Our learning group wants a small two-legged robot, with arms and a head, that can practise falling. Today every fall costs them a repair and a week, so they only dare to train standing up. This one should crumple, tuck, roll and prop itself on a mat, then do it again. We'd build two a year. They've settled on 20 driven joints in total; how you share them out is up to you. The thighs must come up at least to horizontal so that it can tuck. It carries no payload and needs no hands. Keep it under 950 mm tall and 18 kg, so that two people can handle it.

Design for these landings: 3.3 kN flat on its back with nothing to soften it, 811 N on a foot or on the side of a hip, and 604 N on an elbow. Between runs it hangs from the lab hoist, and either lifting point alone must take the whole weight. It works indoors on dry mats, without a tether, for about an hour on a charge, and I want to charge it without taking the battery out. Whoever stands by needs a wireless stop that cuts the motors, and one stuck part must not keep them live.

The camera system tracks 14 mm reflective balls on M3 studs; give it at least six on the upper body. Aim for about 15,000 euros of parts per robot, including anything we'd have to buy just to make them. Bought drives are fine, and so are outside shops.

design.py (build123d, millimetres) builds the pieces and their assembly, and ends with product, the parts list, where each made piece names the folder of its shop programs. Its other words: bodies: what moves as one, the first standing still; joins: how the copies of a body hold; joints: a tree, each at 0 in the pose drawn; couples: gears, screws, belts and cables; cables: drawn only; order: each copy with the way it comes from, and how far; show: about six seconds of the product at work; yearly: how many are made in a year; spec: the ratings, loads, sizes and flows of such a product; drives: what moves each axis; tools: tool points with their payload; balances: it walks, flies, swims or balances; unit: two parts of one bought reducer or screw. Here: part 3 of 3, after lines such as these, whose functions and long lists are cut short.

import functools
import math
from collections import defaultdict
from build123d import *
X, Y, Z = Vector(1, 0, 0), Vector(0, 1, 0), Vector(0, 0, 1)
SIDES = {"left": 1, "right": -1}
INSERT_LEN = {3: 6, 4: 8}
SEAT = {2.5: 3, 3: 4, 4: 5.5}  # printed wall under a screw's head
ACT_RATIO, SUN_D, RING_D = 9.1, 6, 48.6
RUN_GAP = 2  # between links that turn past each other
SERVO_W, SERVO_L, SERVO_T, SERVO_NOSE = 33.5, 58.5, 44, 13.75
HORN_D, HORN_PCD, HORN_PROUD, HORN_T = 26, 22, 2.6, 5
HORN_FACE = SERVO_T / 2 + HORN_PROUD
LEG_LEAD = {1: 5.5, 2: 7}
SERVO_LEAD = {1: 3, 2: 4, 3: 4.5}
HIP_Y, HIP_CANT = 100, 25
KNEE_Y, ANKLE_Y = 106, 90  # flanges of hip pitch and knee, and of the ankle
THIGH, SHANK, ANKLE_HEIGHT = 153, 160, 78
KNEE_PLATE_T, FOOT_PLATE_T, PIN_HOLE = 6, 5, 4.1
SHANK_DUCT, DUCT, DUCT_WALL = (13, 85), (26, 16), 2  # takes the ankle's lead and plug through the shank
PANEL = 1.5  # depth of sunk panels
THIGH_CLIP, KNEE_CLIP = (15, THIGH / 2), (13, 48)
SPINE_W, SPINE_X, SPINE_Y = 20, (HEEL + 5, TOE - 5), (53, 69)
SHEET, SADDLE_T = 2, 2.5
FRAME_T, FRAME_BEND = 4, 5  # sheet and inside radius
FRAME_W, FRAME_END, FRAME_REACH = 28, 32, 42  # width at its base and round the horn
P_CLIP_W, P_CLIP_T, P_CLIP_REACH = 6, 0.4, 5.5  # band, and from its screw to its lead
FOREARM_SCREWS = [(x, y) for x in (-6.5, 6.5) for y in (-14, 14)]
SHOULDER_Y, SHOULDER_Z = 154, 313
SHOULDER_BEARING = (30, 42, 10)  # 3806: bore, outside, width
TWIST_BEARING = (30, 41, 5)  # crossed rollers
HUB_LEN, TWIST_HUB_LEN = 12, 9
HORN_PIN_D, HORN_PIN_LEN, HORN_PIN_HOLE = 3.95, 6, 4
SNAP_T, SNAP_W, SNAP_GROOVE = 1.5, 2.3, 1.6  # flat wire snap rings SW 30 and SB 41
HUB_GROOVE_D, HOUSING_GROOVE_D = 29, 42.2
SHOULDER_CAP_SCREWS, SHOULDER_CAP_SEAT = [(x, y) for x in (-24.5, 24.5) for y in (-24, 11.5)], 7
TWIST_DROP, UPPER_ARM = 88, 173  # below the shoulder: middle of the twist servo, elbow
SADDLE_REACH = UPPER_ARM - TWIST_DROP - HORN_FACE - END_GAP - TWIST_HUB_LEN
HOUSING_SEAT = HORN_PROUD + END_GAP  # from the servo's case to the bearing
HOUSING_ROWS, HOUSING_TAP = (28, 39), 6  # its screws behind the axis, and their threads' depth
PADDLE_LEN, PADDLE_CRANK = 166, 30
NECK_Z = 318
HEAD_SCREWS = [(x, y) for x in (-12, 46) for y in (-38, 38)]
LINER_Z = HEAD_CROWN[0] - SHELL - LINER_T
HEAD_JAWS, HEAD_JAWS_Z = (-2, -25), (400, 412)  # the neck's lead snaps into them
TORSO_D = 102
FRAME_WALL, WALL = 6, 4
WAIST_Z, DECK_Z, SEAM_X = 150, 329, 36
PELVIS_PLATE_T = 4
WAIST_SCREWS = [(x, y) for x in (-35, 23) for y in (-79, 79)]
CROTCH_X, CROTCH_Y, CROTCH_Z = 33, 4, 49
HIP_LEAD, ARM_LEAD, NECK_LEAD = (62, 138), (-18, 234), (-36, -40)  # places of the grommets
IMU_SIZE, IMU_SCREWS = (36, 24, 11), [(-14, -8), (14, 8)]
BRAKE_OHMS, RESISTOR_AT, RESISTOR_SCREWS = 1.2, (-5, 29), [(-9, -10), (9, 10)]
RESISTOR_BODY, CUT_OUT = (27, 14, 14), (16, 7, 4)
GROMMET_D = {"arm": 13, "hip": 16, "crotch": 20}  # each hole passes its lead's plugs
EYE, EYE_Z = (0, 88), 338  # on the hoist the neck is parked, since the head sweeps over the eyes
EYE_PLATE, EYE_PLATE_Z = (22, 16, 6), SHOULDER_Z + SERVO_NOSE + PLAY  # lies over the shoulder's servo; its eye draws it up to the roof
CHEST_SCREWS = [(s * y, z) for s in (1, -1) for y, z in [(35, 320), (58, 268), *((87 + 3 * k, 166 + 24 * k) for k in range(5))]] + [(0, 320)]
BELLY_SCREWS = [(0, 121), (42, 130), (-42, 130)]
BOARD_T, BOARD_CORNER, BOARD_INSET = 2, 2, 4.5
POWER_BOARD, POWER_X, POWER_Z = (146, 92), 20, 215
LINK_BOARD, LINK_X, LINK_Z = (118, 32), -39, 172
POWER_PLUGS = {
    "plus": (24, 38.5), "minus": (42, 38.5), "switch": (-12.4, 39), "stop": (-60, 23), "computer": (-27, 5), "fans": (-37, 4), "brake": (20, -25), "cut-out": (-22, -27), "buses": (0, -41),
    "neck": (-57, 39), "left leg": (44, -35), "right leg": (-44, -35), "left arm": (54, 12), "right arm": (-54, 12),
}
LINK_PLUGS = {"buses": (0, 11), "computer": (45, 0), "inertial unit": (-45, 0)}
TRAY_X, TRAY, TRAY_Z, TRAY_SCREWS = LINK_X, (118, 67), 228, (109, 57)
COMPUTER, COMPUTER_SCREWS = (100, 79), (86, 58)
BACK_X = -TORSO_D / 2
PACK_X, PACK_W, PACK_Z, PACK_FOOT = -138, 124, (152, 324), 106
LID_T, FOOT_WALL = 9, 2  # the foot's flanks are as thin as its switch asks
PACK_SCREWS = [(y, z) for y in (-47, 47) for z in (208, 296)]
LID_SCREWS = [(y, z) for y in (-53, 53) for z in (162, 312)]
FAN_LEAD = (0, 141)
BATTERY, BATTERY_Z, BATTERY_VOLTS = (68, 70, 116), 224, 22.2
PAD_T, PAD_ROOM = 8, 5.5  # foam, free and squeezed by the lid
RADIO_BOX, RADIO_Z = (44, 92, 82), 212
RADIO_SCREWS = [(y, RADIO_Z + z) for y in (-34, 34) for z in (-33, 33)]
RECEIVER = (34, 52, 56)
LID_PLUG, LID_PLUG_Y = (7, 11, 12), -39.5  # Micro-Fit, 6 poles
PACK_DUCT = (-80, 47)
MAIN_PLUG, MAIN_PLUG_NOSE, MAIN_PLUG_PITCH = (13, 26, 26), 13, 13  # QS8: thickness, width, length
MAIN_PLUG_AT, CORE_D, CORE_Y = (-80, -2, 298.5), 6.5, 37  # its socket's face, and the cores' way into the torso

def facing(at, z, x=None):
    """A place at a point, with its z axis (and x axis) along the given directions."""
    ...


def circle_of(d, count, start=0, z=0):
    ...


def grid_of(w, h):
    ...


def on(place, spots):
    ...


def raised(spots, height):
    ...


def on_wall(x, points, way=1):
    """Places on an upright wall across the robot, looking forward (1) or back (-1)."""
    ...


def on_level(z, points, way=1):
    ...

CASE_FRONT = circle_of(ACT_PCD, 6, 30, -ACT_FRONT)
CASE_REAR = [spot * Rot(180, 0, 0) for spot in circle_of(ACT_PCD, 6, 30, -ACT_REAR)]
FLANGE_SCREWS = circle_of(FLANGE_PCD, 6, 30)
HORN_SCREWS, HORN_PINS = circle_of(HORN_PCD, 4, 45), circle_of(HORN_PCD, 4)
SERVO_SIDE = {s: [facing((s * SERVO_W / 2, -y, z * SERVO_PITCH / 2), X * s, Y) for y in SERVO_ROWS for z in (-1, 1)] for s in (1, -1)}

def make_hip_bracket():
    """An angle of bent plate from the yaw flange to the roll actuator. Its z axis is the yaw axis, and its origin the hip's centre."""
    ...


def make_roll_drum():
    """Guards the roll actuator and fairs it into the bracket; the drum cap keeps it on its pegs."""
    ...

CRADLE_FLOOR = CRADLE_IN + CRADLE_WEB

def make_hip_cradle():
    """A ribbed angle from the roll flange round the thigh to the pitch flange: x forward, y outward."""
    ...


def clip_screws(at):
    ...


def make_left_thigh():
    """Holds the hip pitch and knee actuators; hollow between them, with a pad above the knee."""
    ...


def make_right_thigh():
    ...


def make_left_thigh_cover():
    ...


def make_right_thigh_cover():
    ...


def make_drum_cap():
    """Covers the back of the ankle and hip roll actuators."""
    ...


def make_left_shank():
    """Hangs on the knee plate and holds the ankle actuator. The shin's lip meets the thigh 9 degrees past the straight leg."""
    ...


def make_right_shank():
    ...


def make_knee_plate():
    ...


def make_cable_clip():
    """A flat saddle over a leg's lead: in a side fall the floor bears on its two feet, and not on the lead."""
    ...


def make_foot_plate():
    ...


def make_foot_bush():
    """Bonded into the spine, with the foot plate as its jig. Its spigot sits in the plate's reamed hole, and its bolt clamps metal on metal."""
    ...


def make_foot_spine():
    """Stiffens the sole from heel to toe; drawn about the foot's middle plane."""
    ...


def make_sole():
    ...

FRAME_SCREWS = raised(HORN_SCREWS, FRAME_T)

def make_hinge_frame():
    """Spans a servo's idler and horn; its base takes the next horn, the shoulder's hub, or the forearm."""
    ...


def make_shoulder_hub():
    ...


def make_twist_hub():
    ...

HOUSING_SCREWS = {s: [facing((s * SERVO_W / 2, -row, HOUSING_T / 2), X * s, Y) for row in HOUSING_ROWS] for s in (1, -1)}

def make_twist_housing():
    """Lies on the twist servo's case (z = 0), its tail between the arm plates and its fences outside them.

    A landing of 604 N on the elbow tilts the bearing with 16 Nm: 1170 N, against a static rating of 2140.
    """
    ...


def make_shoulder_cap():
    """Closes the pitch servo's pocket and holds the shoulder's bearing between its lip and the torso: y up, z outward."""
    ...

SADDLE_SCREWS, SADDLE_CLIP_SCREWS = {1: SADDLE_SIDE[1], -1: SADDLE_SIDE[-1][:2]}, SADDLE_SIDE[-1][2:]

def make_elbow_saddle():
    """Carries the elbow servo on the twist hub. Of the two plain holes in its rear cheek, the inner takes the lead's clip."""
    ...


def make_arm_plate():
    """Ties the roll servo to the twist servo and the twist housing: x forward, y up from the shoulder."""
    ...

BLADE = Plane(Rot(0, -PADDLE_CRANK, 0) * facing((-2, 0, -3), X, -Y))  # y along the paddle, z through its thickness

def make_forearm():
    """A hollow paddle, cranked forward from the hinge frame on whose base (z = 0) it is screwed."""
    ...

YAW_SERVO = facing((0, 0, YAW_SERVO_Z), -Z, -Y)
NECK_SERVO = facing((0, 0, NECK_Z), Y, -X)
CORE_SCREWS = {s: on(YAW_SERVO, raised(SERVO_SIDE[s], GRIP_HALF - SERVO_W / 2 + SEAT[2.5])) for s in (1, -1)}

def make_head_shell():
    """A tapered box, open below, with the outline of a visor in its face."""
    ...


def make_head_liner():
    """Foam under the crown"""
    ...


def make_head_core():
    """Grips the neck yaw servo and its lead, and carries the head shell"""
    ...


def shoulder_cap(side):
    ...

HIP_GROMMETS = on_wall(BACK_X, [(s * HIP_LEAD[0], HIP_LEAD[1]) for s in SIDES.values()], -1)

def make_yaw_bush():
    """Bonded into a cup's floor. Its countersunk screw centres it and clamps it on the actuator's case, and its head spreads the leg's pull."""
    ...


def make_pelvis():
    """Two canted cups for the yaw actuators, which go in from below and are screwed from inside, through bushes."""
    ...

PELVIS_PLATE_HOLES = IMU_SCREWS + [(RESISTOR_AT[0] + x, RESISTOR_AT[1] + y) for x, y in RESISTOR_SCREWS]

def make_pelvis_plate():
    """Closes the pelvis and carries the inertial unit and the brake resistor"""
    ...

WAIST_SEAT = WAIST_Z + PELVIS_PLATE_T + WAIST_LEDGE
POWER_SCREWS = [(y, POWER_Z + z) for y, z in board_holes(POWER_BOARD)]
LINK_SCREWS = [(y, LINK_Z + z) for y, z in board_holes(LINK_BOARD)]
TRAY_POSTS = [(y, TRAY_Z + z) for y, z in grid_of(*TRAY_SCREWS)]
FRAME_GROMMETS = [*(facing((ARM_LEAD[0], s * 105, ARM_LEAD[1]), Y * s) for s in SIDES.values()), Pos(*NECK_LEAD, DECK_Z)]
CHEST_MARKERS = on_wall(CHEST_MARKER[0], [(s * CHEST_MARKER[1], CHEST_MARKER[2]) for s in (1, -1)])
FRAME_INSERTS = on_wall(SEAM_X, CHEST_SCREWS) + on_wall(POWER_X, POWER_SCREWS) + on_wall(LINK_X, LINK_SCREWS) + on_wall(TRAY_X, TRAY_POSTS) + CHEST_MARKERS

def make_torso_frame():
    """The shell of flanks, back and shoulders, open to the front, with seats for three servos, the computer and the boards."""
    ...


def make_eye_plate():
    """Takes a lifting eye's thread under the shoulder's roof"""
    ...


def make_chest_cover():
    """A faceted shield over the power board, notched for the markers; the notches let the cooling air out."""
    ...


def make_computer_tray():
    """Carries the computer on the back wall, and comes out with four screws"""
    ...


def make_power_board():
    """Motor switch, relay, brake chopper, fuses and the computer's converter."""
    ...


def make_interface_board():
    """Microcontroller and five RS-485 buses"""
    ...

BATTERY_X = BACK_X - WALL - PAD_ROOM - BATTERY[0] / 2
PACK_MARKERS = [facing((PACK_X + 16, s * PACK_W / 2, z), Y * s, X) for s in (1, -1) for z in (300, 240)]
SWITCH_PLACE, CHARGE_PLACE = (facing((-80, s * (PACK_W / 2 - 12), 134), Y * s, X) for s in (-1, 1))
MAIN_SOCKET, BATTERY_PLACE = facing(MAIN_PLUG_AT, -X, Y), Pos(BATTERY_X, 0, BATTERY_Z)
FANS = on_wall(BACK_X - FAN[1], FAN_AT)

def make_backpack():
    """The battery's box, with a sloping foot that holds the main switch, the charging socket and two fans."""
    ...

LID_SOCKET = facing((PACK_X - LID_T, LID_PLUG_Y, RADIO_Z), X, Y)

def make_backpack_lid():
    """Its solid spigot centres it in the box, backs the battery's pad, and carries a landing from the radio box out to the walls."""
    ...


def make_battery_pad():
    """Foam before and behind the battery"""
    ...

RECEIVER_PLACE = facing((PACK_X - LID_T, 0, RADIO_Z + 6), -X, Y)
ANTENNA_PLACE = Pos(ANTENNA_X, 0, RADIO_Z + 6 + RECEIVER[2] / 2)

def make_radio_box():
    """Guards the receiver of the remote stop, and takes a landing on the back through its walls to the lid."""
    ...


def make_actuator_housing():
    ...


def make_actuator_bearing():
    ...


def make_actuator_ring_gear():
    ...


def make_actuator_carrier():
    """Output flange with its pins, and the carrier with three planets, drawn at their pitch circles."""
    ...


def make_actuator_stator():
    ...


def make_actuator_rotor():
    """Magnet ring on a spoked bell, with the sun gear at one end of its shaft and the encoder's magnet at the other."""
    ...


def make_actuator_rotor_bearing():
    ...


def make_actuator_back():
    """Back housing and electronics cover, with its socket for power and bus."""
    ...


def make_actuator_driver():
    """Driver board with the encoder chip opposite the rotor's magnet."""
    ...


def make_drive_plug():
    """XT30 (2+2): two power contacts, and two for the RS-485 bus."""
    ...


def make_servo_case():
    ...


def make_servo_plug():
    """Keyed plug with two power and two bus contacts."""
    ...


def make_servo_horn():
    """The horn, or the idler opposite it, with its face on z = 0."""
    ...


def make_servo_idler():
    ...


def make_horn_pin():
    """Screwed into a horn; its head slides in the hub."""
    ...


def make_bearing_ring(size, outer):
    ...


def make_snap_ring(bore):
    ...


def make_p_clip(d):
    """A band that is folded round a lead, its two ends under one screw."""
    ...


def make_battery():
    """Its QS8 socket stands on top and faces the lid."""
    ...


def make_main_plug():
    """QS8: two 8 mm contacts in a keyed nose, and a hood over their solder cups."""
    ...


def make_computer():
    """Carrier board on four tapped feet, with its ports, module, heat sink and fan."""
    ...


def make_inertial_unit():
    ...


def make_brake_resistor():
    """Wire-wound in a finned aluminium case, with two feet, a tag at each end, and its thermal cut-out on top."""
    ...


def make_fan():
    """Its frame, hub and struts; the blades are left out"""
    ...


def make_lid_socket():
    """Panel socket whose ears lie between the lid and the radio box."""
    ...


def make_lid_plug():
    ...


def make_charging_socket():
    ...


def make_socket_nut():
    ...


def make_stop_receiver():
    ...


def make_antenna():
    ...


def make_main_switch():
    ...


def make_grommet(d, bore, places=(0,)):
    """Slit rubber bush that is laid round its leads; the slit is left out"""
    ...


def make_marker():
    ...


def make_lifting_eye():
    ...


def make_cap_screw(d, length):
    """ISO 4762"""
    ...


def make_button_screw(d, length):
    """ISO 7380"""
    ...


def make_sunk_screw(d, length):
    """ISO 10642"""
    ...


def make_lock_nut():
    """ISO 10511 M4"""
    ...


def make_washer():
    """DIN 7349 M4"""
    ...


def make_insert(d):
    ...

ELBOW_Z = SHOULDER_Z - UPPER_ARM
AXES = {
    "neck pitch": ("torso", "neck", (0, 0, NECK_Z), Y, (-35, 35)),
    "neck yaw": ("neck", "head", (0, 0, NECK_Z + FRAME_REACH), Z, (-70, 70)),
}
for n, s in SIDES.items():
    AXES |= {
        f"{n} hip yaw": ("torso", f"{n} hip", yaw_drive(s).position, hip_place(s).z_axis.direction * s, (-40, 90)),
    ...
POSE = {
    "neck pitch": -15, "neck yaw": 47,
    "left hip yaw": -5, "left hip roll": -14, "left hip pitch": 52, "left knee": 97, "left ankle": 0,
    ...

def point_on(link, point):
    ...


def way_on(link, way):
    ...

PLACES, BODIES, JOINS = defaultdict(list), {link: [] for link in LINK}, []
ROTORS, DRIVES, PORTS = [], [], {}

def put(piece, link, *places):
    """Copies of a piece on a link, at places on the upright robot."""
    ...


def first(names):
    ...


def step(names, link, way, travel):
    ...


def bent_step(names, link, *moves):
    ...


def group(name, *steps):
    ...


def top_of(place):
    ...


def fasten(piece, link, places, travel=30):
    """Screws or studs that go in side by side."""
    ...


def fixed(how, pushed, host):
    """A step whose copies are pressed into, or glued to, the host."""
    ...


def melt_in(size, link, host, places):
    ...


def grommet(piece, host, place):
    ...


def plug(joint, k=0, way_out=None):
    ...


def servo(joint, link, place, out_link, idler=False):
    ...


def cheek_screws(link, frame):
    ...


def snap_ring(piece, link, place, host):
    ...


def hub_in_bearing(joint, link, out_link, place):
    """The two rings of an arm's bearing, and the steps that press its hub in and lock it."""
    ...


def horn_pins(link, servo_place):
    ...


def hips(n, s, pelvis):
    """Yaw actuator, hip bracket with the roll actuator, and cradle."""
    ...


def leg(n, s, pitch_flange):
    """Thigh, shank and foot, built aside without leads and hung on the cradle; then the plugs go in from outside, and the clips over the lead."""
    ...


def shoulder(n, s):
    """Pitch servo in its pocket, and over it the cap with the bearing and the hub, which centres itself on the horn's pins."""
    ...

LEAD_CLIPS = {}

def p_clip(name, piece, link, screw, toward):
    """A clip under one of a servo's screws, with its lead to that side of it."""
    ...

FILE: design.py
def arm(n, s):
    """Upper arm, elbow and forearm, built aside. Its lead is plugged in and clipped on the upper arm and at both ends of the twist loop; then it is hung in the shoulder's frame."""
    shoulder, upper, elbow, fore = (f"{n} {link}" for link in ("shoulder", "upper arm", "elbow block", "forearm"))
    y = s * SHOULDER_Y
    roll, twist = facing((0, y, SHOULDER_Z), X, Y), facing((0, y, SHOULDER_Z - TWIST_DROP), -Z, Y)
    bend, under = facing((0, y, ELBOW_Z), Y * s, X * s), twist * Pos(0, 0, SERVO_T / 2)
    yoke = facing((0, y - s * FRAME_REACH, SHOULDER_Z), Y * s, Z * s)
    saddle, root = facing((0, y, ELBOW_Z + SADDLE_REACH), -Z, Y), Pos(0, y, ELBOW_Z - FRAME_REACH)
    fork = root * Rot(0, 0, 90 - 90 * s)
    forearm, housing = put("Forearm", fore, root), put("Twist housing", upper, under)
    outer, inner, hub_steps = hub_in_bearing("Twist", upper, elbow, under * Pos(0, 0, HOUSING_SEAT))
    JOINS.append([outer[0], housing[0], "press"])
    plates = {k: put("Arm plate", upper, facing((0, y + k * SERVO_W / 2 + (k + 1) * SHEET / 2, SHOULDER_Z), -Y, X)) for k in (1, -1)}
    roll_screws, twist_screws = (on(place, raised(SERVO_SIDE[-s], SHEET)) for place in (roll, twist))
    roll_clip, twist_clip = roll_screws.pop(2), twist_screws.pop(2)
    elbow_clip, elbow_screw = on(saddle, SADDLE_CLIP_SCREWS)[::s]
    return [
        group(
            fore,
            first(forearm),
            melt_in(3, fore, forearm, on(root, on_level(0, FOREARM_SCREWS))),
            step(put("Hinge frame", fore, fork), fore, Z, 20),
            fasten("Forearm screw", fore, on(root, on_level(FRAME_T, FOREARM_SCREWS)), 60),
        ),
        group(
            f"{n} twist housing",
            first(housing),
            step(outer + inner, upper, -Z, 15),
            snap_ring("Housing ring", upper, under * Pos(0, 0, HOUSING_SEAT + TWIST_BEARING[2]), housing),
            *hub_steps,
        ),
        group(
            f"{n} arm",
            first(servo(f"{n} arm twist", upper, twist, elbow)),
            horn_pins(elbow, twist),
            step(plates[s], upper, Y * s, 20),
            fasten("Frame screw", upper, on(twist, raised(SERVO_SIDE[s], SHEET)), 10),
            step(servo(f"{n} shoulder roll", upper, roll, shoulder, idler=True), upper, Y * -s, 40),
            fasten("Frame screw", upper, on(roll, raised(SERVO_SIDE[s], SHEET)), 10),
            step(plates[-s], upper, Y * -s, 20),
            fasten("Frame screw", upper, roll_screws + twist_screws, 10),
            step([f"@{n} twist housing"], upper, -Z, 20),
            *[fasten("Housing screw", upper, on(under, raised(HOUSING_SCREWS[k], SHEET)), 10) for k in (1, -1)],
            step(put("Elbow saddle", elbow, saddle), elbow, -Z, 20),
            fasten("Horn screw", elbow, on(saddle, raised(HORN_SCREWS, SADDLE_T)), 55),
            step(servo(f"{n} elbow", elbow, bend, fore, idler=True), elbow, -Z, 70),
            *[fasten("Saddle screw", elbow, on(saddle, SADDLE_SCREWS[k]), 10) for k in (1, -1)],
            fasten("Clip screw", elbow, [elbow_screw], 10),
            step([f"@{fore}"], fore, -Z, 45),
            *cheek_screws(fore, fork),
            *[plug(f"{n} {joint}", int(s > 0)) for joint in ("shoulder roll", "arm twist", "elbow")],
            *p_clip(f"{n} shoulder roll", "Shoulder clip", upper, roll_clip, X),
            *p_clip(f"{n} arm twist", "Elbow clip", upper, twist_clip, -X),
            *p_clip(f"{n} elbow", "Elbow clip", elbow, elbow_clip, -Z),
        ),
        step(put("Hinge frame", shoulder, yoke), shoulder, Y * s, 30),
        fasten("Hub screw", shoulder, on(yoke, FRAME_SCREWS), 60),
        step([f"@{n} arm"], shoulder, Y * s, 60),
        *cheek_screws(shoulder, yoke),
        fasten("Marker", shoulder, [roll * Pos(0, 0, HORN_FACE + FRAME_T)], 12),
    ]


def head():
    """Head with both neck servos, built aside and lowered into the torso."""
    yoke = facing((0, 0, NECK_Z + FRAME_REACH), -Z, -X)
    shell = put("Head shell", "head", Pos())
    return [
        group(
            "head",
            first(shell),
            melt_in(3, "head", shell, on_level(LINER_Z, HEAD_SCREWS, -1)),
            step(put("Head liner", "head", Pos(0, 0, LINER_Z)), "head", -Z, 100),
        ),
        group(
            "neck",
            first(put("Head core", "head", Pos())),
            step(servo("neck yaw", "head", YAW_SERVO, "neck"), "head", -Z, 50),
            *[fasten("Servo screw", "head", CORE_SCREWS[k], 12) for k in (1, -1)],
            plug("neck yaw", 1, [X * 40]),
            step(["@head"], "head", Z, 100),
            fasten("Cover screw", "head", on_level(LINER_Z - SEAT[3], HEAD_SCREWS, -1), 80),
            step(put("Hinge frame", "neck", yoke), "neck", -Z, 20),
            fasten("Horn screw", "neck", on(yoke, FRAME_SCREWS), 60),
            step(servo("neck pitch", "torso", NECK_SERVO, "neck", idler=True), "neck", -Z, 45),
            *cheek_screws("neck", yoke),
        ),
        step(["@neck"], "torso", Z, 80),
        fasten("Servo screw", "torso", on(NECK_SERVO, raised(SERVO_SIDE[-1], SEAT[2.5]))),
        plug("neck pitch", 0, [X * 90]),
    ]


def backpack():
    """The lid comes off with four screws and one plug; the pads stay on it and in the box. The main plug then pulls straight out, and the battery after it."""
    t = "torso"
    pack, lid, box = put("Backpack", t, Pos()), put("Backpack lid", t, Pos()), put("Radio box", t, Pos())
    pad = [facing((BATTERY_X + k * (BATTERY[0] / 2 + PAD_ROOM - PAD_T), 0, BATTERY_Z), X * k, Y) for k in (1, -1)]
    socket, battery = put("Lid socket", t, LID_SOCKET), put("Battery", t, BATTERY_PLACE)
    return [
        group(
            "backpack",
            first(pack),
            melt_in(3, t, pack, on_wall(PACK_X, LID_SCREWS, -1)),
            melt_in(3, t, pack, PACK_MARKERS[:2]),
            melt_in(3, t, pack, PACK_MARKERS[2:]),
            fixed("press", fasten("Main switch", t, [SWITCH_PLACE], 25), pack),  # it snaps in by claws of its own
            fasten("Charging socket", t, [CHARGE_PLACE], 20),
            bent_step(put("Socket nut", t, CHARGE_PLACE * Pos(0, 0, -FOOT_WALL) * Rot(180, 0, 0)), t, Y * -45, Z * 60, X * -80),
            fasten("Fan", t, FANS, 15),
        ),
        group(
            "radio",
            first(box),
            melt_in(3, t, box, on_wall(PACK_X - LID_T, RADIO_SCREWS)),
            step(put("Stop receiver", t, RECEIVER_PLACE), t, X, 40),
            fasten("Antenna", t, [ANTENNA_PLACE]),
        ),
        group(
            "lid",
            first(lid),
            step(socket, t, -X, 20),
            step(["@radio"], t, -X, 20),
            fasten("Cover screw", t, on_wall(PACK_X - LID_T + SEAT[3], RADIO_SCREWS)),
            fixed("glue", step(put("Battery pad", t, pad[1]), t, X, 20), lid),
            fixed("press", fasten("Lid plug", t, [LID_SOCKET * Pos(0, 0, LID_PLUG[2])], 10), socket),  # it latches
        ),
        step(["@backpack"], t, -X, 40),
        fasten("Drive screw", t, on_wall(BACK_X - WALL, PACK_SCREWS, -1), 90),
        fixed("glue", step(put("Battery pad", t, pad[0]), t, -X, 90), pack),
        step(battery, t, -X, 90),
        fixed("press", fasten("Main plug", t, [MAIN_SOCKET], 75), battery),  # it holds by its contacts' springs
        step(["@lid"], t, -X, 30),
        fasten("Cover screw", t, on_wall(PACK_X - SEAT[3], LID_SCREWS, -1)),
        fasten("Marker", t, PACK_MARKERS[:2], 12),
        fasten("Marker", t, PACK_MARKERS[2:], 12),
    ]


def robot():
    """The legs' leads are laid in the open pelvis, with their plugs passed out through its holes. The power board goes in last, and the slit grommets after the leads."""
    t = "torso"
    pelvis, frame = put("Pelvis", t, Pos()), put("Torso frame", t, Pos())
    yaws, brackets, cradles, pitch_flanges = zip(*(hips(n, s, pelvis) for n, s in SIDES.items()))
    tray, deck = facing((TRAY_X, 0, TRAY_Z), X, Y), WAIST_Z + PELVIS_PLATE_T
    steps = [
        first(pelvis),
        melt_in(4, t, pelvis, on_level(WAIST_Z, WAIST_SCREWS)),
        melt_in(3, t, pelvis, on_wall(TORSO_D / 2, BELLY_SCREWS)),
        *yaws[0], *yaws[1],
        *[grommet("Hip grommet", pelvis, place) for place in HIP_GROMMETS],
        grommet("Twin grommet", pelvis, facing((CROTCH_X, 0, CROTCH_Z), -Z, X)),
        *brackets[0], *brackets[1], *cradles[0], *cradles[1],
        step(put("Pelvis plate", t, Pos(0, 0, WAIST_Z)), t, Z, 20),
        step(put("Inertial unit", t, Pos(0, 0, deck)), t, Z, 20),
        step(put("Brake resistor", t, Pos(*RESISTOR_AT, deck)), t, Z, 20),
        fasten("Sheet screw", t, on_level(deck + 4, PELVIS_PLATE_HOLES)),
        group(
            "computer",
            first(put("Computer tray", t, tray)),
            step(put("Computer", t, tray * Pos(0, 0, SHEET) * Rot(0, 0, 180)), t, X, 20),
            fasten("Computer screw", t, on(tray, on_level(0, grid_of(*COMPUTER_SCREWS), -1))),
        ),
        group(
            "frame",
            first(frame),
            melt_in(3, t, frame, FRAME_INSERTS),
            melt_in(4, t, frame, on_wall(BACK_X, PACK_SCREWS, -1)),
            *[melt_in(4, t, frame, on(shoulder_cap(s), on_level(0, SHOULDER_CAP_SCREWS))) for s in SIDES.values()],
            step(put("Interface board", t, facing((LINK_X, 0, LINK_Z), X, Y)), t, X, 110),
            fasten("Sheet screw", t, on_wall(LINK_X + BOARD_T, LINK_SCREWS), 100),
            step(["@computer"], t, X, 110),
            fasten("Sheet screw", t, on_wall(TRAY_X + SHEET, TRAY_POSTS), 100),
        ),
        step(["@frame"], t, Z, 40),
        fasten("Waist screw", t, on_level(WAIST_SEAT, WAIST_SCREWS), 200),
        *shoulder("left", 1), *shoulder("right", -1),
        *backpack(),
        *[grommet(piece, frame, place) for piece, place in zip(("Arm grommet", "Arm grommet", "Neck grommet"), FRAME_GROMMETS)],
        *head(),
        step(put("Power board", t, facing((POWER_X, 0, POWER_Z), X, Y)), t, X, 60),
        fasten("Sheet screw", t, on_wall(POWER_X + BOARD_T, POWER_SCREWS), 40),
        step(put("Chest cover", t, Pos()), t, X, 60),
        fasten("Cover screw", t, on_wall(SEAM_X + SEAT[3], CHEST_SCREWS) + on_wall(TORSO_D / 2 + SEAT[3], BELLY_SCREWS), 50),
        fasten("Marker", t, CHEST_MARKERS),
    ]
    for (n, s), flange in zip(SIDES.items(), pitch_flanges):
        steps += leg(n, s, flange)
    for n, s in SIDES.items():
        steps += arm(n, s)
    return steps


ORDER = robot()

# ---------------------------------------------------------------- leads
# Rails
#   VBAT  22.2 V, 90 A lasting and 180 A for 1 s: battery with its 100 A fuse, QS8 plug, two 8 mm2 cores to M5 terminals on the power board;
#         it is charged in place at 25.2 V and 3 A: from the socket in the backpack's foot to the power board, and there through
#         a diode, which leaves the socket's pin dead, and the 5 A fuse
#   VSW   22.2 V, 5 A fuse: VBAT through the main switch; feeds the converter, the stop receiver and the relay's coil
#   VM    22.2 V, 60 A lasting: VBAT through seven MOSFETs and then a relay. Each has its own contact in the stop receiver, and the main switch
#         drops both; the interface board reads both back. VM rises in 60 ms, which pre-charges the drives with 2 A, and is cut within 2 ms.
#         From 26.5 V on a chopper burns what a landing gives back: 56 J in 0.1 s, in the resistor on the pelvis plate.
#         That has a 15 A fuse, and a cut-out in line with the relay's coil: if the chopper sticks on, at 80 C it drops MOSFETs and relay
#   +12V  3 A: converter on the power board, to the computer and to the two fans, which blow through pelvis and torso and out at the chest's notches
#   +5V   0.5 A: the computer's USB, to the interface board (3.3 V, 0.1 A) and the inertial unit
# Each actuator and servo holds its own driver, encoder and temperature sensor; none has a brake.
# Each has its own fuse and its own pair of cores from the power board, so that no plug carries another drive's current.
# A limb's RS-485 pair goes from the interface board by the power board to every plug; the cores for later drives pass a plug uncut.
#   leg actuator: 25 A blade fuse, 1.5 mm2 in silicone, XT30 (2+2); its driver is set to 5 A lasting and 30 A for 0.5 s (33.5 Nm up to 800 degrees a second).
#     That is 120 % of the fuse's rating, which bears 135 % for 0.75 s at least (ISO 8820-3); a landing of 0.1 s is a seventh of its melting I2t
#     three leads from the leg's Mega-Fit plug: hip yaw; hip roll and ankle, which part at the roll drum; hip pitch and knee, which part inside the thigh
#   servo: resetting fuse that trips at 3 A, 0.34 mm2, 3 A plug; 0.6 A lasting, 1.8 A at its peak torque. At that limit it yields to a blow
#     two leads from the arm's Micro-Fit plug: shoulder pitch; shoulder roll, arm twist and elbow. One from the neck's: neck pitch and neck yaw
#   The controller shares out the battery's 180 A, of which a landing on both legs takes about 130
# The leg encoders repeat every 39.6 degrees of the joint: the robot is switched on hanging from its eyes, each leg set within 19 degrees of straight.
# The inertial unit has a serial port of the interface board; the remote stop reaches its receiver by radio.
# Both ends of each loop of the arms and the neck are held: by a grommet, a clip or the head's jaws

TWISTED, SLEEVED = "#8f5a50 plastic", "black rubber"
# Points of each loop, with their directions: the first goes with the link that it leaves, the rest with the one that it reaches
SHOULDER_LOOP = {"left": [((-10, 153, 218), (3, 2, -6)), ((-48, 128, 188), (2, -1, 0))], "right": [((2, 130, 275), (4, -2, 9)), ((-17, 105, 245), (4, 9, -3))]}
CROTCH_LOOP = {
    "left": [((22, 5, 22), (-16, 0, -13)), ((-55, -5, -24), (-13, -2, -15)), ((-58, 3, -67), (11, 7, -15))],
    "right": [((39, -2, 21), (7, -8, -17)), ((25, -28, -76), (-1, 2, -10)), ((11, 7, -101), (-8, 18, 3))],
}
TWIST_LOOP = {"left": [((-55, 136, 211), (-5, 6, -7)), ((-34, 166, 165), (9, 0, 4))], "right": [((-49, 134, 216), (-3, 4, -9)), ((-42, 164, 185), (9, -1, -5))]}


def run(link, d, corners):
    """Points and directions of a lead that is laid along one link, its corners rounded to three diameters."""
    corners = [Vector(c) for c in corners]
    ways = [(b - a).normalized() for a, b in zip(corners, corners[1:])]
    points = [(corners[0], ways[0])]
    for corner, before, after in zip(corners[1:], ways, ways[1:]):
        half = math.radians(before.get_angle(after)) / 2
        reach, apex = 3 * d * math.tan(half), corner + (after - before).normalized() * 3 * d * (1 / math.cos(half) - 1)
        points += [(corner - before * reach, before), *[(apex, (before + after).normalized())] * (half > 0.4), (corner + after * reach, after)]
    points.append((corners[-1], ways[-1]))
    kept = points[:1] + [p for p, before in zip(points[1:], points) if (p[0] - before[0]).length > 1.5]
    return [[link, point_on(link, p), way_on(link, w)] for p, w in kept]


def lead(d, finish, *runs, side=1):
    """Runs are a link and its corners, drawn for the left side; between two runs the lead hangs in a slack loop."""
    return {"d": d, "finish": finish, "through": [point for link, *corners in runs for point in run(link, d, [(x, side * y, z) for x, y, z in corners])]}


def passing(link, point, way):
    """One point of a slack loop, which goes with that link."""
    return link, point, Vector(point) + Vector(way).normalized()


def out_of(joint, k, length, aside=0):
    """The end of a drive's plug, and the corner straight behind it; two leads leave one plug side by side."""
    end = PORTS[joint][1][k] * Pos(aside, 0, 0)
    return [end.position, end.position + top_of(end) * length]


def into(joint, k, length, aside=0):
    return out_of(joint, k, length, aside)[::-1]


def through_clip(name, d, way, *lengths):
    """Points on the line of a lead through a clip, at those lengths from its middle."""
    middle = (LEAD_CLIPS[name] * Pos(P_CLIP_REACH, 0, P_CLIP_T + d / 2)).position
    return [middle + way * length for length in lengths]


def off_power(name, x, aside=0):
    """A socket on the power board, and the corner in front of it."""
    y, z = POWER_PLUGS[name]
    return [(depth, y + aside, POWER_Z + z) for depth in (POWER_X + BOARD_T + 4, x)]


def onto_power(name, x, aside=0):
    return off_power(name, x, aside)[::-1]


def off_link(name, x):
    y, z = LINK_PLUGS[name]
    return [(depth, y, LINK_Z + z) for depth in (LINK_X + BOARD_T + 4, x)]


def computer_port(y, z):
    return [(TRAY_X + SHEET + 13, y, height) for height in (z, TRAY_Z + COMPUTER[1] / 2)]


def up_duct(place, depth, x, top):
    """From the back of the switch or the charging socket, up a duct in the backpack's ribs."""
    start, s = (place * Pos(0, 0, -depth)).position, top_of(place).Y
    return [start, start - Y * 10 * s, (x, start.Y - 10 * s, 153), (x, s * PACK_DUCT[1], 153), (x, s * PACK_DUCT[1], top)]


def torso_leads():
    t, deck = "torso", WAIST_Z + PELVIS_PLATE_T + RESISTOR_BODY[2] / 2
    lid, lug, (tag_x, tag_y) = LID_SOCKET.position, POWER_X + BOARD_T + 9, RESISTOR_AT
    plug_z, cut_out = MAIN_PLUG_AT[2], deck + (RESISTOR_BODY[2] + CUT_OUT[2]) / 2

    def core(pole, finish, level, aside):
        """Out of the plug, round a loop over the battery that lets the plug be pulled, and forward through the torso's duct."""
        (y, z), (start, plug_y, _) = POWER_PLUGS[pole], (MAIN_SOCKET * Pos(0, 0, MAIN_PLUG[2])).position
        back, high = start - 3 * CORE_D - 2, plug_z + level * MAIN_PLUG_PITCH / 2
        way = [(start, plug_y), (back, plug_y), (back, CORE_Y), (-36, CORE_Y), (-10, CORE_Y + aside), (lug, CORE_Y + aside)]
        return lead(CORE_D, finish, (t, *[(*corner, high) for corner in way], (lug, y, POWER_Z + z)))

    return [
        core("plus", "red rubber", -1, 2),
        core("minus", SLEEVED, 1, 9.5),
        lead(3, "red rubber", (t, *up_duct(CHARGE_PLACE, 13, PACK_DUCT[0], plug_z), (-68, CORE_Y, plug_z), (46, CORE_Y, plug_z), *onto_power("switch", 46, 2))),
        lead(3, "red rubber", (t, *up_duct(SWITCH_PLACE, 17, PACK_DUCT[0] + 3, 294), (-65, -36, 294), (44, -36, 294), *onto_power("switch", 44, -2))),
        lead(4, SLEEVED, (t, (lid.X - 13, -RECEIVER[1] / 2, lid.Z), lid - X * 13, lid)),
        # Its loop beside the battery lets the lid come away by 150
        lead(4, SLEEVED, (
            t, lid + X * (LID_PLUG[2] + 8), (-64, lid.Y, lid.Z), (-64, -40, 252), (-110, -42, 252), (-110, -47, 194), (PACK_DUCT[0] - 2, -PACK_DUCT[1], 194),
            (PACK_DUCT[0] - 2, -PACK_DUCT[1], 308), (-64, -36, 308), (54, -36, 308), (56, -44, 262), *onto_power("stop", 56),
        )),
        lead(3, "red rubber", (t, *off_power("computer", 52), (52, -28, 290), *computer_port(-28, 290))),
        lead(3, SLEEVED, (t, *off_link("computer", 8), (8, 28, 286), *computer_port(28, 286))),
        lead(1.5, "grey plastic", (t, *off_power("buses", 36), (36, 0, 164.5), (19, 0, 164.5), *off_link("buses", -2)[::-1])),
        lead(2, SLEEVED, (t, *off_link("inertial unit", 0), (0, -28, deck), (0, -IMU_SIZE[1] / 2, deck))),
        lead(2.5, "red rubber", (t, *off_power("brake", 44, 2.5), (44, 22.5, deck), (26, 24, deck), (tag_x + 20, tag_y, deck))),
        lead(2.5, SLEEVED, (t, *off_power("brake", 44, -2.5), (44, 17.5, deck + 1), (tag_x - 19, 17.5, deck + 1), (tag_x - 19, tag_y - 1, deck))),
        lead(2, "grey plastic", (t, (tag_x + CUT_OUT[0] / 2, tag_y, cut_out), (10, tag_y, cut_out), (16, 12, deck + 5), (42, 10, deck + 5), *onto_power("cut-out", 45))),
        *[lead(2, "red rubber", (t, (-58, 7.5 * s, FAN_LEAD[1]), (-58, s, FAN_LEAD[1]), (-30, s, FAN_LEAD[1]), (38, s - 20, FAN_LEAD[1]), (38, s - 20, 160), (46, s - 26, 188), *onto_power("fans", 46, s))) for s in (1, -1)],
        lead(SERVO_LEAD[2], SLEEVED, (t, *off_power("neck", 46), (46, -38, 281), *into("neck pitch", 0, 13, -2.5))),
        lead(
            SERVO_LEAD[1], SLEEVED,
            (t, *out_of("neck pitch", 0, 17, 2.5), (4, -43, 302), (NECK_LEAD[0], -41, 302), (*NECK_LEAD, 320), (*NECK_LEAD, DECK_Z + 3)),
            passing("neck", (-12, -42, 370), (6, 1, 6)),
            ("head", (*HEAD_JAWS, HEAD_JAWS_Z[0] - 3), (*HEAD_JAWS, 422), (37, HEAD_JAWS[1], 422), *into("neck yaw", 1, 12.4)),
        ),
    ]


def limb_leads(n, s):
    t = "torso"
    hip, thigh, shank, upper, elbow = (f"{n} {link}" for link in ("hip", "thigh", "shank", "upper arm", "elbow block"))
    single, twin = LEG_LEAD[1], LEG_LEAD[2]
    thigh_clip = Vector(THIGH_CLIP[0], KNEE_Y - RUN_GAP - PANEL + single / 2, -THIGH_CLIP[1])
    knee_clip = Vector(KNEE_CLIP[0], KNEE_Y + KNEE_PLATE_T + single / 2, -THIGH - KNEE_CLIP[1])
    duct_z = -THIGH - SHANK_DUCT[1] - 6
    roll_plug, roll_fork = out_of("left hip roll", 0, 30)
    pitch_plug, knee_plug, ankle_plug = (PORTS[f"left {joint}"][1][0].position for joint in ("hip pitch", "knee", "ankle"))
    thigh_fork, past_roll = (pitch_plug + knee_plug) / 2, (roll_fork - roll_plug).cross(X).normalized()
    shoulder_clip, (roll_end, roll_back) = through_clip("left shoulder roll", SERVO_LEAD[3], Z, -5, 17), out_of("left shoulder roll", 1, 13.5, -2.5)

    def limb_lead(d, *runs, finish=SLEEVED):
        return lead(d, finish, *runs, side=s)

    def off_leg(aside, z):
        """Down out of the leg's socket at the power board's lower edge."""
        return [(POWER_X + BOARD_T + 7, POWER_PLUGS["left leg"][0] + aside, height) for height in (POWER_Z - POWER_BOARD[1] / 2, z)]

    return [
        limb_lead(single, (t, *off_leg(0, 132), (-36, 9, 132), *into("left hip yaw", 0, 25))),
        limb_lead(
            twin,
            (t, *off_leg(10, HIP_LEAD[1]), (-20, *HIP_LEAD), (BACK_X - 6, *HIP_LEAD)),
            (hip, roll_fork - past_roll * 12, roll_fork),
        ),
        limb_lead(single, (hip, roll_fork, roll_plug)),
        limb_lead(
            single,
            (hip, roll_fork, roll_fork + past_roll * 26, (-92, 164, 0)),
            (thigh, (thigh_clip.X - 6, 126, -38), thigh_clip + Z * 18, thigh_clip - Z * 16, (thigh_clip.X, 122, -116)),
            (shank, knee_clip + Z * 8, (knee_clip.X, knee_clip.Y, duct_z), (ankle_plug.X, ankle_plug.Y, duct_z), ankle_plug),
            finish=TWISTED,
        ),
        limb_lead(
            twin,
            (t, *off_leg(-10, 142), (CROTCH_X, CROTCH_Y, 108), (CROTCH_X, CROTCH_Y, CROTCH_Z - 4)),
            *[passing(link, *spot) for link, spot in zip((t, thigh, thigh), CROTCH_LOOP[n])],
            (thigh, thigh_fork - Y * twin, thigh_fork),
        ),
        *[limb_lead(single, (thigh, thigh_fork, end)) for end in (pitch_plug, knee_plug)],
        limb_lead(SERVO_LEAD[1], (t, *off_power("left arm", 44, -5), (44, 42, 276), *into("left shoulder pitch", 0, 17))),
        limb_lead(
            SERVO_LEAD[3],
            (t, *off_power("left arm", 46, 2), (46, 83, 229), (ARM_LEAD[0], 83, ARM_LEAD[1]), (ARM_LEAD[0], 107, ARM_LEAD[1])),
            *[passing(link, *spot) for link, spot in zip((t, upper), SHOULDER_LOOP[n])],
            (upper, *shoulder_clip, (roll_back.X, shoulder_clip[1].Y, shoulder_clip[1].Z), roll_back, roll_end),
        ),
        limb_lead(SERVO_LEAD[2], (upper, *out_of("left shoulder roll", 1, 12, 2.5), out_of("left arm twist", 1, 0, 2.5)[0])),
        limb_lead(
            SERVO_LEAD[1],
            (upper, *out_of("left arm twist", 1, 11, -2.5), *through_clip("left arm twist", SERVO_LEAD[1], Z, 24, -8)),
            *[passing(link, *spot) for link, spot in zip((upper, elbow), TWIST_LOOP[n])],
            (elbow, *through_clip("left elbow", SERVO_LEAD[1], Y, 5, -22), *into("left elbow", 1, 9)),
        ),
    ]


CABLES = torso_leads() + [cable for n, s in SIDES.items() for cable in limb_leads(n, s)]

# ---------------------------------------------------------------- pieces

# Screws in steel, brass and aluminium go in with medium thread locker
NYLON, BLACK, ANODISED = "PA12", "#161618 plastic", "#1b1b1d anodised"
ACTUATOR = "planetary gearbox actuator 9.1:1, 24 V, 33.5 Nm, with brushless motor, encoder and RS-485 driver"
SERVO = "smart servo XH540 152:1, 24 V, 6.4 Nm, RS-485, with horn and idler"
BEARING = "double-row angular contact ball bearing 3806-2RS, 30 x 42 x 10"
ROLLER_BEARING = "slim crossed roller bearing CRBT305A, 30 x 41 x 5, 2140 N static"


def made(piece, material, finish, **more):
    return {piece: {"folder": piece.lower().replace(" ", "_"), "material": material, "finish": finish, **more}}


def bought(name, material, finish, grams, *threads):
    return {"bought": name, "material": material, "finish": finish, "grams": grams} | ({"threads": sum(threads, [])} if threads else {})


def tapped(spots, d, depth, male=False):
    pitch = {2.5: 0.45, 3: 0.5, 4: 0.7, 5: 0.8, 6: 0.75}[d]
    return [{"male": male, "d": d, "pitch": pitch, "from": list(spot.position), "to": list((spot * Pos(0, 0, -depth)).position)} for spot in spots]


PIECES = {}
for piece in ["Pelvis", "Torso frame", "Chest cover", "Backpack", "Backpack lid", "Radio box", "Head core", "Forearm", "Roll drum", "Drum cap", "Cable clip"]:
    PIECES |= made(piece, NYLON, BLACK)
for piece in ["thigh", "thigh cover", "shank"]:
    PIECES |= made(f"Left {piece}", NYLON, BLACK) | made(f"Right {piece}", NYLON, BLACK)
PIECES |= {
    **made("Head shell", NYLON, "#242428 plastic"),
    **made("Foot spine", NYLON, "#8c887e plastic"),
    **made("Sole", "rubber", "#a79c80 rubber"),
    **made("Head liner", "foam", "#38383a plastic"),
    **made("Battery pad", "foam", "#38383a plastic"),
    **made("Hip bracket", "aluminium 5052-H32", ANODISED),
    **made("Hip cradle", "aluminium 6061-T6", ANODISED),
    **made("Shoulder cap", "aluminium 6061-T6", ANODISED),
    **made("Shoulder hub", "aluminium 6061-T6", "aluminium"),
    **made("Twist housing", "aluminium 6061-T6", ANODISED),
    **made("Twist hub", "aluminium 6061-T6", "aluminium"),
    **made("Yaw bush", "aluminium 6061-T6", "aluminium"),
    **made("Foot bush", "aluminium 6061-T6", "aluminium"),
    **made("Knee plate", "aluminium 6061-T6", "aluminium"),
    **made("Foot plate", "aluminium 6061-T6", "aluminium"),
    **made("Pelvis plate", "aluminium 6061-T6", "aluminium"),
    **made("Eye plate", "aluminium 6061-T6", "aluminium"),
    **made("Computer tray", "aluminium 5052-H32", "aluminium"),
    **made("Hinge frame", "aluminium 5052-H32", ANODISED),
    **made("Elbow saddle", "aluminium 5052-H32", ANODISED),
    **made("Arm plate", "aluminium 5052-H32", ANODISED),
    **made("Power board", "FR4", "green"),
    **made("Interface board", "FR4", "green"),
    # The parts of one actuator weigh 605 g, those of a servo 165 g without its idler
    "Actuator housing": bought(ACTUATOR, "aluminium", ANODISED, 105, tapped(CASE_FRONT, 4, 6.6)),
    "Actuator bearing": bought(ACTUATOR, "steel", "steel", 70),
    "Actuator ring gear": bought(ACTUATOR, "steel", "steel", 30),
    "Actuator carrier": bought(ACTUATOR, "aluminium", "aluminium", 115, tapped(FLANGE_SCREWS, 4, 8)),
    "Actuator stator": bought(ACTUATOR, "copper", "copper", 115),
    "Actuator rotor": bought(ACTUATOR, "steel", "steel", 78),
    "Actuator rotor bearing": bought(ACTUATOR, "steel", "steel", 4),
    "Actuator back": bought(ACTUATOR, "aluminium", ANODISED, 73, tapped(CASE_REAR, 4, 6.6)),
    "Actuator driver": bought(ACTUATOR, "FR4", "green plastic", 15),
    "Drive plug": bought("keyed plug XT30 (2+2), 15 A, 30 A peak, with two bus contacts", "PA6", "#e0b020 plastic", 2),
    "Servo case": bought(SERVO, "aluminium", ANODISED, 156, tapped(SERVO_SIDE[1] + SERVO_SIDE[-1], 2.5, 4)),
    "Servo horn": bought(SERVO, "aluminium", "aluminium", 9, tapped(circle_of(HORN_PCD, 8), 2.5, HORN_T), tapped([Pos()], 3, 6)),
    "Servo idler": bought(SERVO, "aluminium", "aluminium", 9, tapped(HORN_SCREWS, 2.5, HORN_T)),
    "Servo plug": bought("keyed plug, 4 poles at 2.5 mm, 3 A", "PA6", "#d8d4c8 plastic", 0.3),
    "Shoulder bearing outer": bought(BEARING, "steel", "steel", 23),
    "Shoulder bearing inner": bought(BEARING, "steel", "steel", 12),
    "Twist bearing outer": bought(ROLLER_BEARING, "steel", "steel", 13),
    "Twist bearing inner": bought(ROLLER_BEARING, "steel", "steel", 6),
    "Hub ring": bought("snap ring SW 30 for a shaft", "spring steel", "blackened steel", 2.5) | {"flexible": True},
    "Housing ring": bought("snap ring SB 41 for a bore", "spring steel", "blackened steel", 3.2) | {"flexible": True},
    "Horn pin": bought(f"threaded locating pin {HORN_PIN_D} x {HORN_PIN_LEN} on M2.5 x 4, hardened, with hexagon socket", "steel", "steel", 0.7, tapped([Pos()], 2.5, 4, male=True)),
    "Shoulder clip": bought("P-clip, plastic-coated steel, for a 4.5 mm cable", "steel", "black plastic", 0.6),
    "Elbow clip": bought("P-clip, plastic-coated steel, for a 3 mm cable", "steel", "black plastic", 0.5),
    "Main plug": bought("keyed anti-spark plug QS8, 110 A, 180 A peak", "PA6", "black plastic", 25),
    "Battery": bought("lithium-ion pack 6S3P, 22.2 V, 9 Ah, 90 A lasting, 180 A for 1 s, with 100 A fuse, balancing protection board and thermistor", "ABS", "#27408b plastic", 1150),
    "Computer": bought("embedded computer 12 V 25 W, with heat sink, fan and Wi-Fi and Bluetooth radios", "aluminium", "dark grey paint", 320, tapped(on_level(0, grid_of(*COMPUTER_SCREWS), -1), 3, 5)),
    "Inertial unit": bought("inertial measurement unit 5 V 0.4 W, serial", "aluminium", ANODISED, 14),
    "Stop receiver": bought("radio emergency stop receiver 24 V 1 W, category 3 to ISO 13849-1, with two relay contacts", "ABS", "light grey plastic", 110, tapped([RECEIVER_PLACE.inverse() * ANTENNA_PLACE], 6, 7)),
    "Antenna": bought("whip antenna 2.4 GHz, screw-on", "ABS", "black plastic", 9, tapped([Pos()], 6, 6, male=True)),
    "Brake resistor": bought(f"wire-wound resistor {BRAKE_OHMS} ohm 25 W in an aluminium case, with a latching thermal cut-out that opens at 80 C", "aluminium", "#b8963c anodised", 16),
    "Fan": bought("fan 30 x 10 mm, 12 V 1.2 W, 2.4 L/s", "PBT-GF30", "black plastic", 8),
    "Lid socket": bought("keyed panel socket Micro-Fit 3.0, 6 poles", "PA6", "black plastic", 2),
    "Lid plug": bought("keyed latching plug Micro-Fit 3.0, 6 poles", "PA6", "black plastic", 1),
    "Hip grommet": bought("slit strain relief grommet, 16 mm hole, 7 mm cable", "rubber", "black rubber", 1),
    "Arm grommet": bought("slit strain relief grommet, 13 mm hole, 4.5 mm cable", "rubber", "black rubber", 1),
    "Neck grommet": bought("slit strain relief grommet, 13 mm hole, 3 mm cable", "rubber", "black rubber", 1),
    "Twin grommet": bought("slit strain relief grommet, 20 mm hole, two 7 mm cables", "rubber", "black rubber", 2),
    "Charging socket": {"bought": "JACK 5.5x2.1"},
    "Socket nut": {"bought": "ISO4035 M8x1"},
    "Main switch": {"bought": "SWITCH rocker"},
    "Marker": bought("reflective motion capture ball 14 mm on an M3 stud", "ABS", "#dcdcdc plastic", 2, tapped([Pos()], 3, 7, male=True)),
    "Lifting eye": bought("eye bolt M5 x 10, stainless", "stainless steel 304", "stainless steel", 11, tapped([Pos()], 5, 10, male=True)),
    "Drive screw": {"bought": "ISO4762 M4x12", "finish": "blackened steel"},
    "Flange screw": {"bought": "ISO4762 M4x14", "finish": "blackened steel"},
    "Cradle screw": {"bought": "ISO4762 M4x16", "finish": "blackened steel"},
    "Waist screw": {"bought": "ISO4762 M4x20", "finish": "blackened steel"},
    "Cover screw": {"bought": "ISO4762 M3x10", "finish": "blackened steel"},
    "Servo screw": {"bought": "ISO4762 M2.5x6", "finish": "blackened steel"},
    "Web screw": {"bought": "ISO10642 M4x12", "finish": "blackened steel"},
    "Bracket screw": {"bought": "ISO10642 M4x14", "finish": "blackened steel"},
    "Plate screw": {"bought": "ISO7380 M4x12", "finish": "blackened steel"},
    "Foot bolt": {"bought": "ISO7380 M4x35", "finish": "blackened steel"},
    "Sheet screw": {"bought": "ISO7380 M3x8"},
    "Forearm screw": {"bought": "ISO7380 M3x10"},
    "Computer screw": {"bought": "ISO7380 M3x6"},
    "Housing screw": {"bought": "ISO7380 M3x6", "finish": "blackened steel"},
    "Clip screw": {"bought": "ISO7380 M2.5x6"},
    "Frame screw": {"bought": "ISO7380 M2.5x5"},
    "Saddle screw": {"bought": "ISO10642 M2.5x6"},
    "Horn screw": {"bought": "ISO10642 M2.5x8"},
    "Hub screw": {"bought": "ISO10642 M2.5x10"},
    "Lock nut": {"bought": "ISO10511 M4"},
    "Foot washer": bought("heavy washer DIN 7349 M4", "steel", "zinc steel", 1.2),
    **{f"Insert M{d}": {"bought": f"INSERT M{d}x{length}"} for d, length in INSERT_LEN.items()},
}
PIECES["Knee plate"]["threads"] = tapped(on_level(KNEE_PLATE_T, clip_screws(KNEE_CLIP)), 3, KNEE_PLATE_T)
PIECES["Twist housing"]["threads"] = tapped(HOUSING_SCREWS[1] + HOUSING_SCREWS[-1], 3, HOUSING_TAP)
for piece, length in {"Shoulder hub": HUB_LEN, "Twist hub": TWIST_HUB_LEN}.items():
    PIECES[piece]["threads"] = tapped(raised(HORN_SCREWS, length), 2.5, length)
PIECES["Pelvis plate"]["threads"] = tapped(on_level(PELVIS_PLATE_T, PELVIS_PLATE_HOLES), 3, PELVIS_PLATE_T)
PIECES["Eye plate"]["threads"] = tapped([Pos(0, 0, EYE_PLATE[2])], 5, EYE_PLATE[2])


def copies(piece, shape):
    return [place * shape for place in PLACES[piece]]


if __name__ == "__main__":
    assembly = Compound(children=[
        *copies("Pelvis", make_pelvis()),  # Pelvis
        *copies("Torso frame", make_torso_frame()),  # Torso frame
        *copies("Chest cover", make_chest_cover()),  # Chest cover
        *copies("Backpack", make_backpack()),  # Backpack
        *copies("Backpack lid", make_backpack_lid()),  # Backpack lid
        *copies("Radio box", make_radio_box()),  # Radio box
        *copies("Head core", make_head_core()),  # Head core
        *copies("Forearm", make_forearm()),  # Forearm
        *copies("Hip bracket", make_hip_bracket()),  # Hip bracket
        *copies("Hip cradle", make_hip_cradle()),  # Hip cradle
        *copies("Roll drum", make_roll_drum()),  # Roll drum
        *copies("Drum cap", make_drum_cap()),  # Drum cap
        *copies("Cable clip", make_cable_clip()),  # Cable clip
        *copies("Left thigh", make_left_thigh()),  # Left thigh
        *copies("Right thigh", make_right_thigh()),  # Right thigh
        *copies("Left thigh cover", make_left_thigh_cover()),  # Left thigh cover
        *copies("Right thigh cover", make_right_thigh_cover()),  # Right thigh cover
        *copies("Left shank", make_left_shank()),  # Left shank
        *copies("Right shank", make_right_shank()),  # Right shank
        *copies("Head shell", make_head_shell()),  # Head shell
        *copies("Foot spine", make_foot_spine()),  # Foot spine
        *copies("Sole", make_sole()),  # Sole
        *copies("Head liner", make_head_liner()),  # Head liner
        *copies("Battery pad", make_battery_pad()),  # Battery pad
        *copies("Knee plate", make_knee_plate()),  # Knee plate
        *copies("Foot plate", make_foot_plate()),  # Foot plate
        *copies("Pelvis plate", make_pelvis_plate()),  # Pelvis plate
        *copies("Eye plate", make_eye_plate()),  # Eye plate
        *copies("Computer tray", make_computer_tray()),  # Computer tray
        *copies("Hinge frame", make_hinge_frame()),  # Hinge frame
        *copies("Elbow saddle", make_elbow_saddle()),  # Elbow saddle
        *copies("Arm plate", make_arm_plate()),  # Arm plate
        *copies("Twist housing", make_twist_housing()),  # Twist housing
        *copies("Twist hub", make_twist_hub()),  # Twist hub
        *copies("Yaw bush", make_yaw_bush()),  # Yaw bush
        *copies("Foot bush", make_foot_bush()),  # Foot bush
        *copies("Shoulder cap", make_shoulder_cap()),  # Shoulder cap
        *copies("Shoulder hub", make_shoulder_hub()),  # Shoulder hub
        *copies("Power board", make_power_board()),  # Power board
        *copies("Interface board", make_interface_board()),  # Interface board
        *copies("Actuator housing", make_actuator_housing()),  # Actuator housing
        *copies("Actuator bearing", make_actuator_bearing()),  # Actuator bearing
        *copies("Actuator ring gear", make_actuator_ring_gear()),  # Actuator ring gear
        *copies("Actuator carrier", make_actuator_carrier()),  # Actuator carrier
        *copies("Actuator stator", make_actuator_stator()),  # Actuator stator
        *copies("Actuator rotor", make_actuator_rotor()),  # Actuator rotor
        *copies("Actuator rotor bearing", make_actuator_rotor_bearing()),  # Actuator rotor bearing
        *copies("Actuator back", make_actuator_back()),  # Actuator back
        *copies("Actuator driver", make_actuator_driver()),  # Actuator driver
        *copies("Drive plug", make_drive_plug()),  # Drive plug
        *copies("Servo case", make_servo_case()),  # Servo case
        *copies("Servo horn", make_servo_horn()),  # Servo horn
        *copies("Servo idler", make_servo_idler()),  # Servo idler
        *copies("Servo plug", make_servo_plug()),  # Servo plug
        *copies("Shoulder bearing outer", make_bearing_ring(SHOULDER_BEARING, True)),  # Shoulder bearing outer
        *copies("Shoulder bearing inner", make_bearing_ring(SHOULDER_BEARING, False)),  # Shoulder bearing inner
        *copies("Twist bearing outer", make_bearing_ring(TWIST_BEARING, True)),  # Twist bearing outer
        *copies("Twist bearing inner", make_bearing_ring(TWIST_BEARING, False)),  # Twist bearing inner
        *copies("Hub ring", make_snap_ring(HUB_GROOVE_D)),  # Hub ring
        *copies("Housing ring", make_snap_ring(HOUSING_GROOVE_D - 2 * SNAP_W)),  # Housing ring
        *copies("Horn pin", make_horn_pin()),  # Horn pin
        *copies("Shoulder clip", make_p_clip(SERVO_LEAD[3])),  # Shoulder clip
        *copies("Elbow clip", make_p_clip(SERVO_LEAD[1])),  # Elbow clip
        *copies("Main plug", make_main_plug()),  # Main plug
        *copies("Battery", make_battery()),  # Battery
        *copies("Computer", make_computer()),  # Computer
        *copies("Inertial unit", make_inertial_unit()),  # Inertial unit
        *copies("Stop receiver", make_stop_receiver()),  # Stop receiver
        *copies("Antenna", make_antenna()),  # Antenna
        *copies("Brake resistor", make_brake_resistor()),  # Brake resistor
        *copies("Fan", make_fan()),  # Fan
        *copies("Lid socket", make_lid_socket()),  # Lid socket
        *copies("Lid plug", make_lid_plug()),  # Lid plug
        *copies("Hip grommet", make_grommet(GROMMET_D["hip"], LEG_LEAD[2])),  # Hip grommet
        *copies("Arm grommet", make_grommet(GROMMET_D["arm"], SERVO_LEAD[3])),  # Arm grommet
        *copies("Neck grommet", make_grommet(GROMMET_D["arm"], SERVO_LEAD[1])),  # Neck grommet
        *copies("Twin grommet", make_grommet(GROMMET_D["crotch"], LEG_LEAD[2], (CROTCH_Y, -CROTCH_Y))),  # Twin grommet
        *copies("Charging socket", make_charging_socket()),  # Charging socket
        *copies("Socket nut", make_socket_nut()),  # Socket nut
        *copies("Main switch", make_main_switch()),  # Main switch
        *copies("Marker", make_marker()),  # Marker
        *copies("Lifting eye", make_lifting_eye()),  # Lifting eye
        *copies("Drive screw", make_cap_screw(4, 12)),  # Drive screw
        *copies("Flange screw", make_cap_screw(4, 14)),  # Flange screw
        *copies("Cradle screw", make_cap_screw(4, 16)),  # Cradle screw
        *copies("Waist screw", make_cap_screw(4, 20)),  # Waist screw
        *copies("Cover screw", make_cap_screw(3, 10)),  # Cover screw
        *copies("Servo screw", make_cap_screw(2.5, 6)),  # Servo screw
        *copies("Web screw", make_sunk_screw(4, 12)),  # Web screw
        *copies("Bracket screw", make_sunk_screw(4, 14)),  # Bracket screw
        *copies("Plate screw", make_button_screw(4, 12)),  # Plate screw
        *copies("Foot bolt", make_button_screw(4, 35)),  # Foot bolt
        *copies("Sheet screw", make_button_screw(3, 8)),  # Sheet screw
        *copies("Forearm screw", make_button_screw(3, 10)),  # Forearm screw
        *copies("Computer screw", make_button_screw(3, 6)),  # Computer screw
        *copies("Housing screw", make_button_screw(3, 6)),  # Housing screw
        *copies("Clip screw", make_button_screw(2.5, 6)),  # Clip screw
        *copies("Frame screw", make_button_screw(2.5, 5)),  # Frame screw
        *copies("Saddle screw", make_sunk_screw(2.5, 6)),  # Saddle screw
        *copies("Horn screw", make_sunk_screw(2.5, 8)),  # Horn screw
        *copies("Hub screw", make_sunk_screw(2.5, 10)),  # Hub screw
        *copies("Lock nut", make_lock_nut()),  # Lock nut
        *copies("Foot washer", make_washer()),  # Foot washer
        *copies("Insert M3", make_insert(3)),  # Insert M3
        *copies("Insert M4", make_insert(4)),  # Insert M4
    ])


def posed(limbs):
    joints = {"neck": list(AXES)[:2]}
    for n in SIDES:
        own = [joint for joint in AXES if joint.startswith(n)]
        joints |= {f"{n} leg": own[:5], f"{n} arm": own[5:]}
    return {joint: angle - POSE[joint] for limb, angles in limbs.items() for joint, angle in zip(joints[limb], angles)}


SHOW = [
    {"move": posed({"neck": (-8, -45), "left arm": (50, 70, 10, 20), "right leg": (17, -3, -39, 95, -30)}), "seconds": 1},
    {"move": posed({"neck": (15, 0), "left arm": (135, 45, -50, 110), "right arm": (170, 43, 28, 59)}), "seconds": 1.1},
    {"move": dict.fromkeys(AXES, 0), "seconds": 1.2},
    {"move": posed({"neck": (-5, -20), "left leg": (8, 14, 15, 35, 40), "right leg": (26, -21, -25, 100, -20)}), "seconds": 1.1},
    {"move": posed({"neck": (10, 30), "left leg": (35, 20, 60, 110, -35)}), "seconds": 1},
    {"move": dict.fromkeys(AXES, 0), "seconds": 1},
]

product = {
    "name": "Small research biped that learns to fall",
    "yearly": 2,
    "pieces": PIECES,
    "bodies": BODIES,
    "joins": JOINS,
    "joints": [
        *({"name": joint, "type": "hinge", "on": parent, "moves": link, "at": point_on(parent, point), "axis": way_on(parent, way), "range": [end - POSE[joint] for end in ends]} for joint, (parent, link, point, way, ends) in AXES.items()),
        *({"name": f"{joint} rotor", "type": "hinge", "on": link, "moves": f"{joint} rotor", "at": point_on(link, (place * Pos(0, 0, -33)).position), "axis": way_on(link, AXES[joint][3] * (1 if link == AXES[joint][0] else -1))} for joint, link, place, _, _ in ROTORS),
    ],
    "couples": [{"follows": f"{joint} rotor", "drive": joint, "ratio": ACT_RATIO, "between": [rotor, carrier], "unit": True} for joint, _, _, rotor, carrier in ROTORS],
    "drives": DRIVES,
    "tools": [{"on": f"Forearm-{k + 1}", "at": point_on(f"{n} forearm", Vector(0, s * SHOULDER_Y, ELBOW_Z - FRAME_REACH) + BLADE.from_local_coords((0, PADDLE_LEN, 0))), "payload_kg": 0} for k, (n, s) in enumerate(SIDES.items())],
    "balances": True,
    "cables": CABLES,
    "order": ORDER,
    "show": SHOW,
    "spec": {
        "grams": 16300,
        "volts": BATTERY_VOLTS,
        "run_hours": 1,
        "loads": [
            {"on": "Radio box-1", "newtons": 3300, "way": way_on("torso", X), "at": point_on("torso", (PACK_X - LID_T - RADIO_BOX[0], 0, RADIO_Z))},
            {"on": "Foot spine-1", "newtons": 811, "way": way_on("left foot", Z), "at": point_on("left foot", (0, ANKLE_Y - SPINE_W / 2, -THIGH - SHANK - SPINE_Y[1]))},
            {"on": "Hip cradle-1", "newtons": 811, "way": way_on("left cradle", -Y), "at": point_on("left cradle", (0, HIP_Y + CRADLE_FLOOR, 0))},
            {"on": "Hinge frame-2", "newtons": 604, "way": way_on("left elbow block", Z), "at": point_on("left elbow block", (0, SHOULDER_Y + HORN_FACE + FRAME_T / 2, ELBOW_Z - FRAME_END / 2))},
            {"on": "Lifting eye-1", "newtons": 160, "way": way_on("torso", Z), "at": point_on("torso", (*EYE, EYE_Z + 21))},
        ],
    },
}
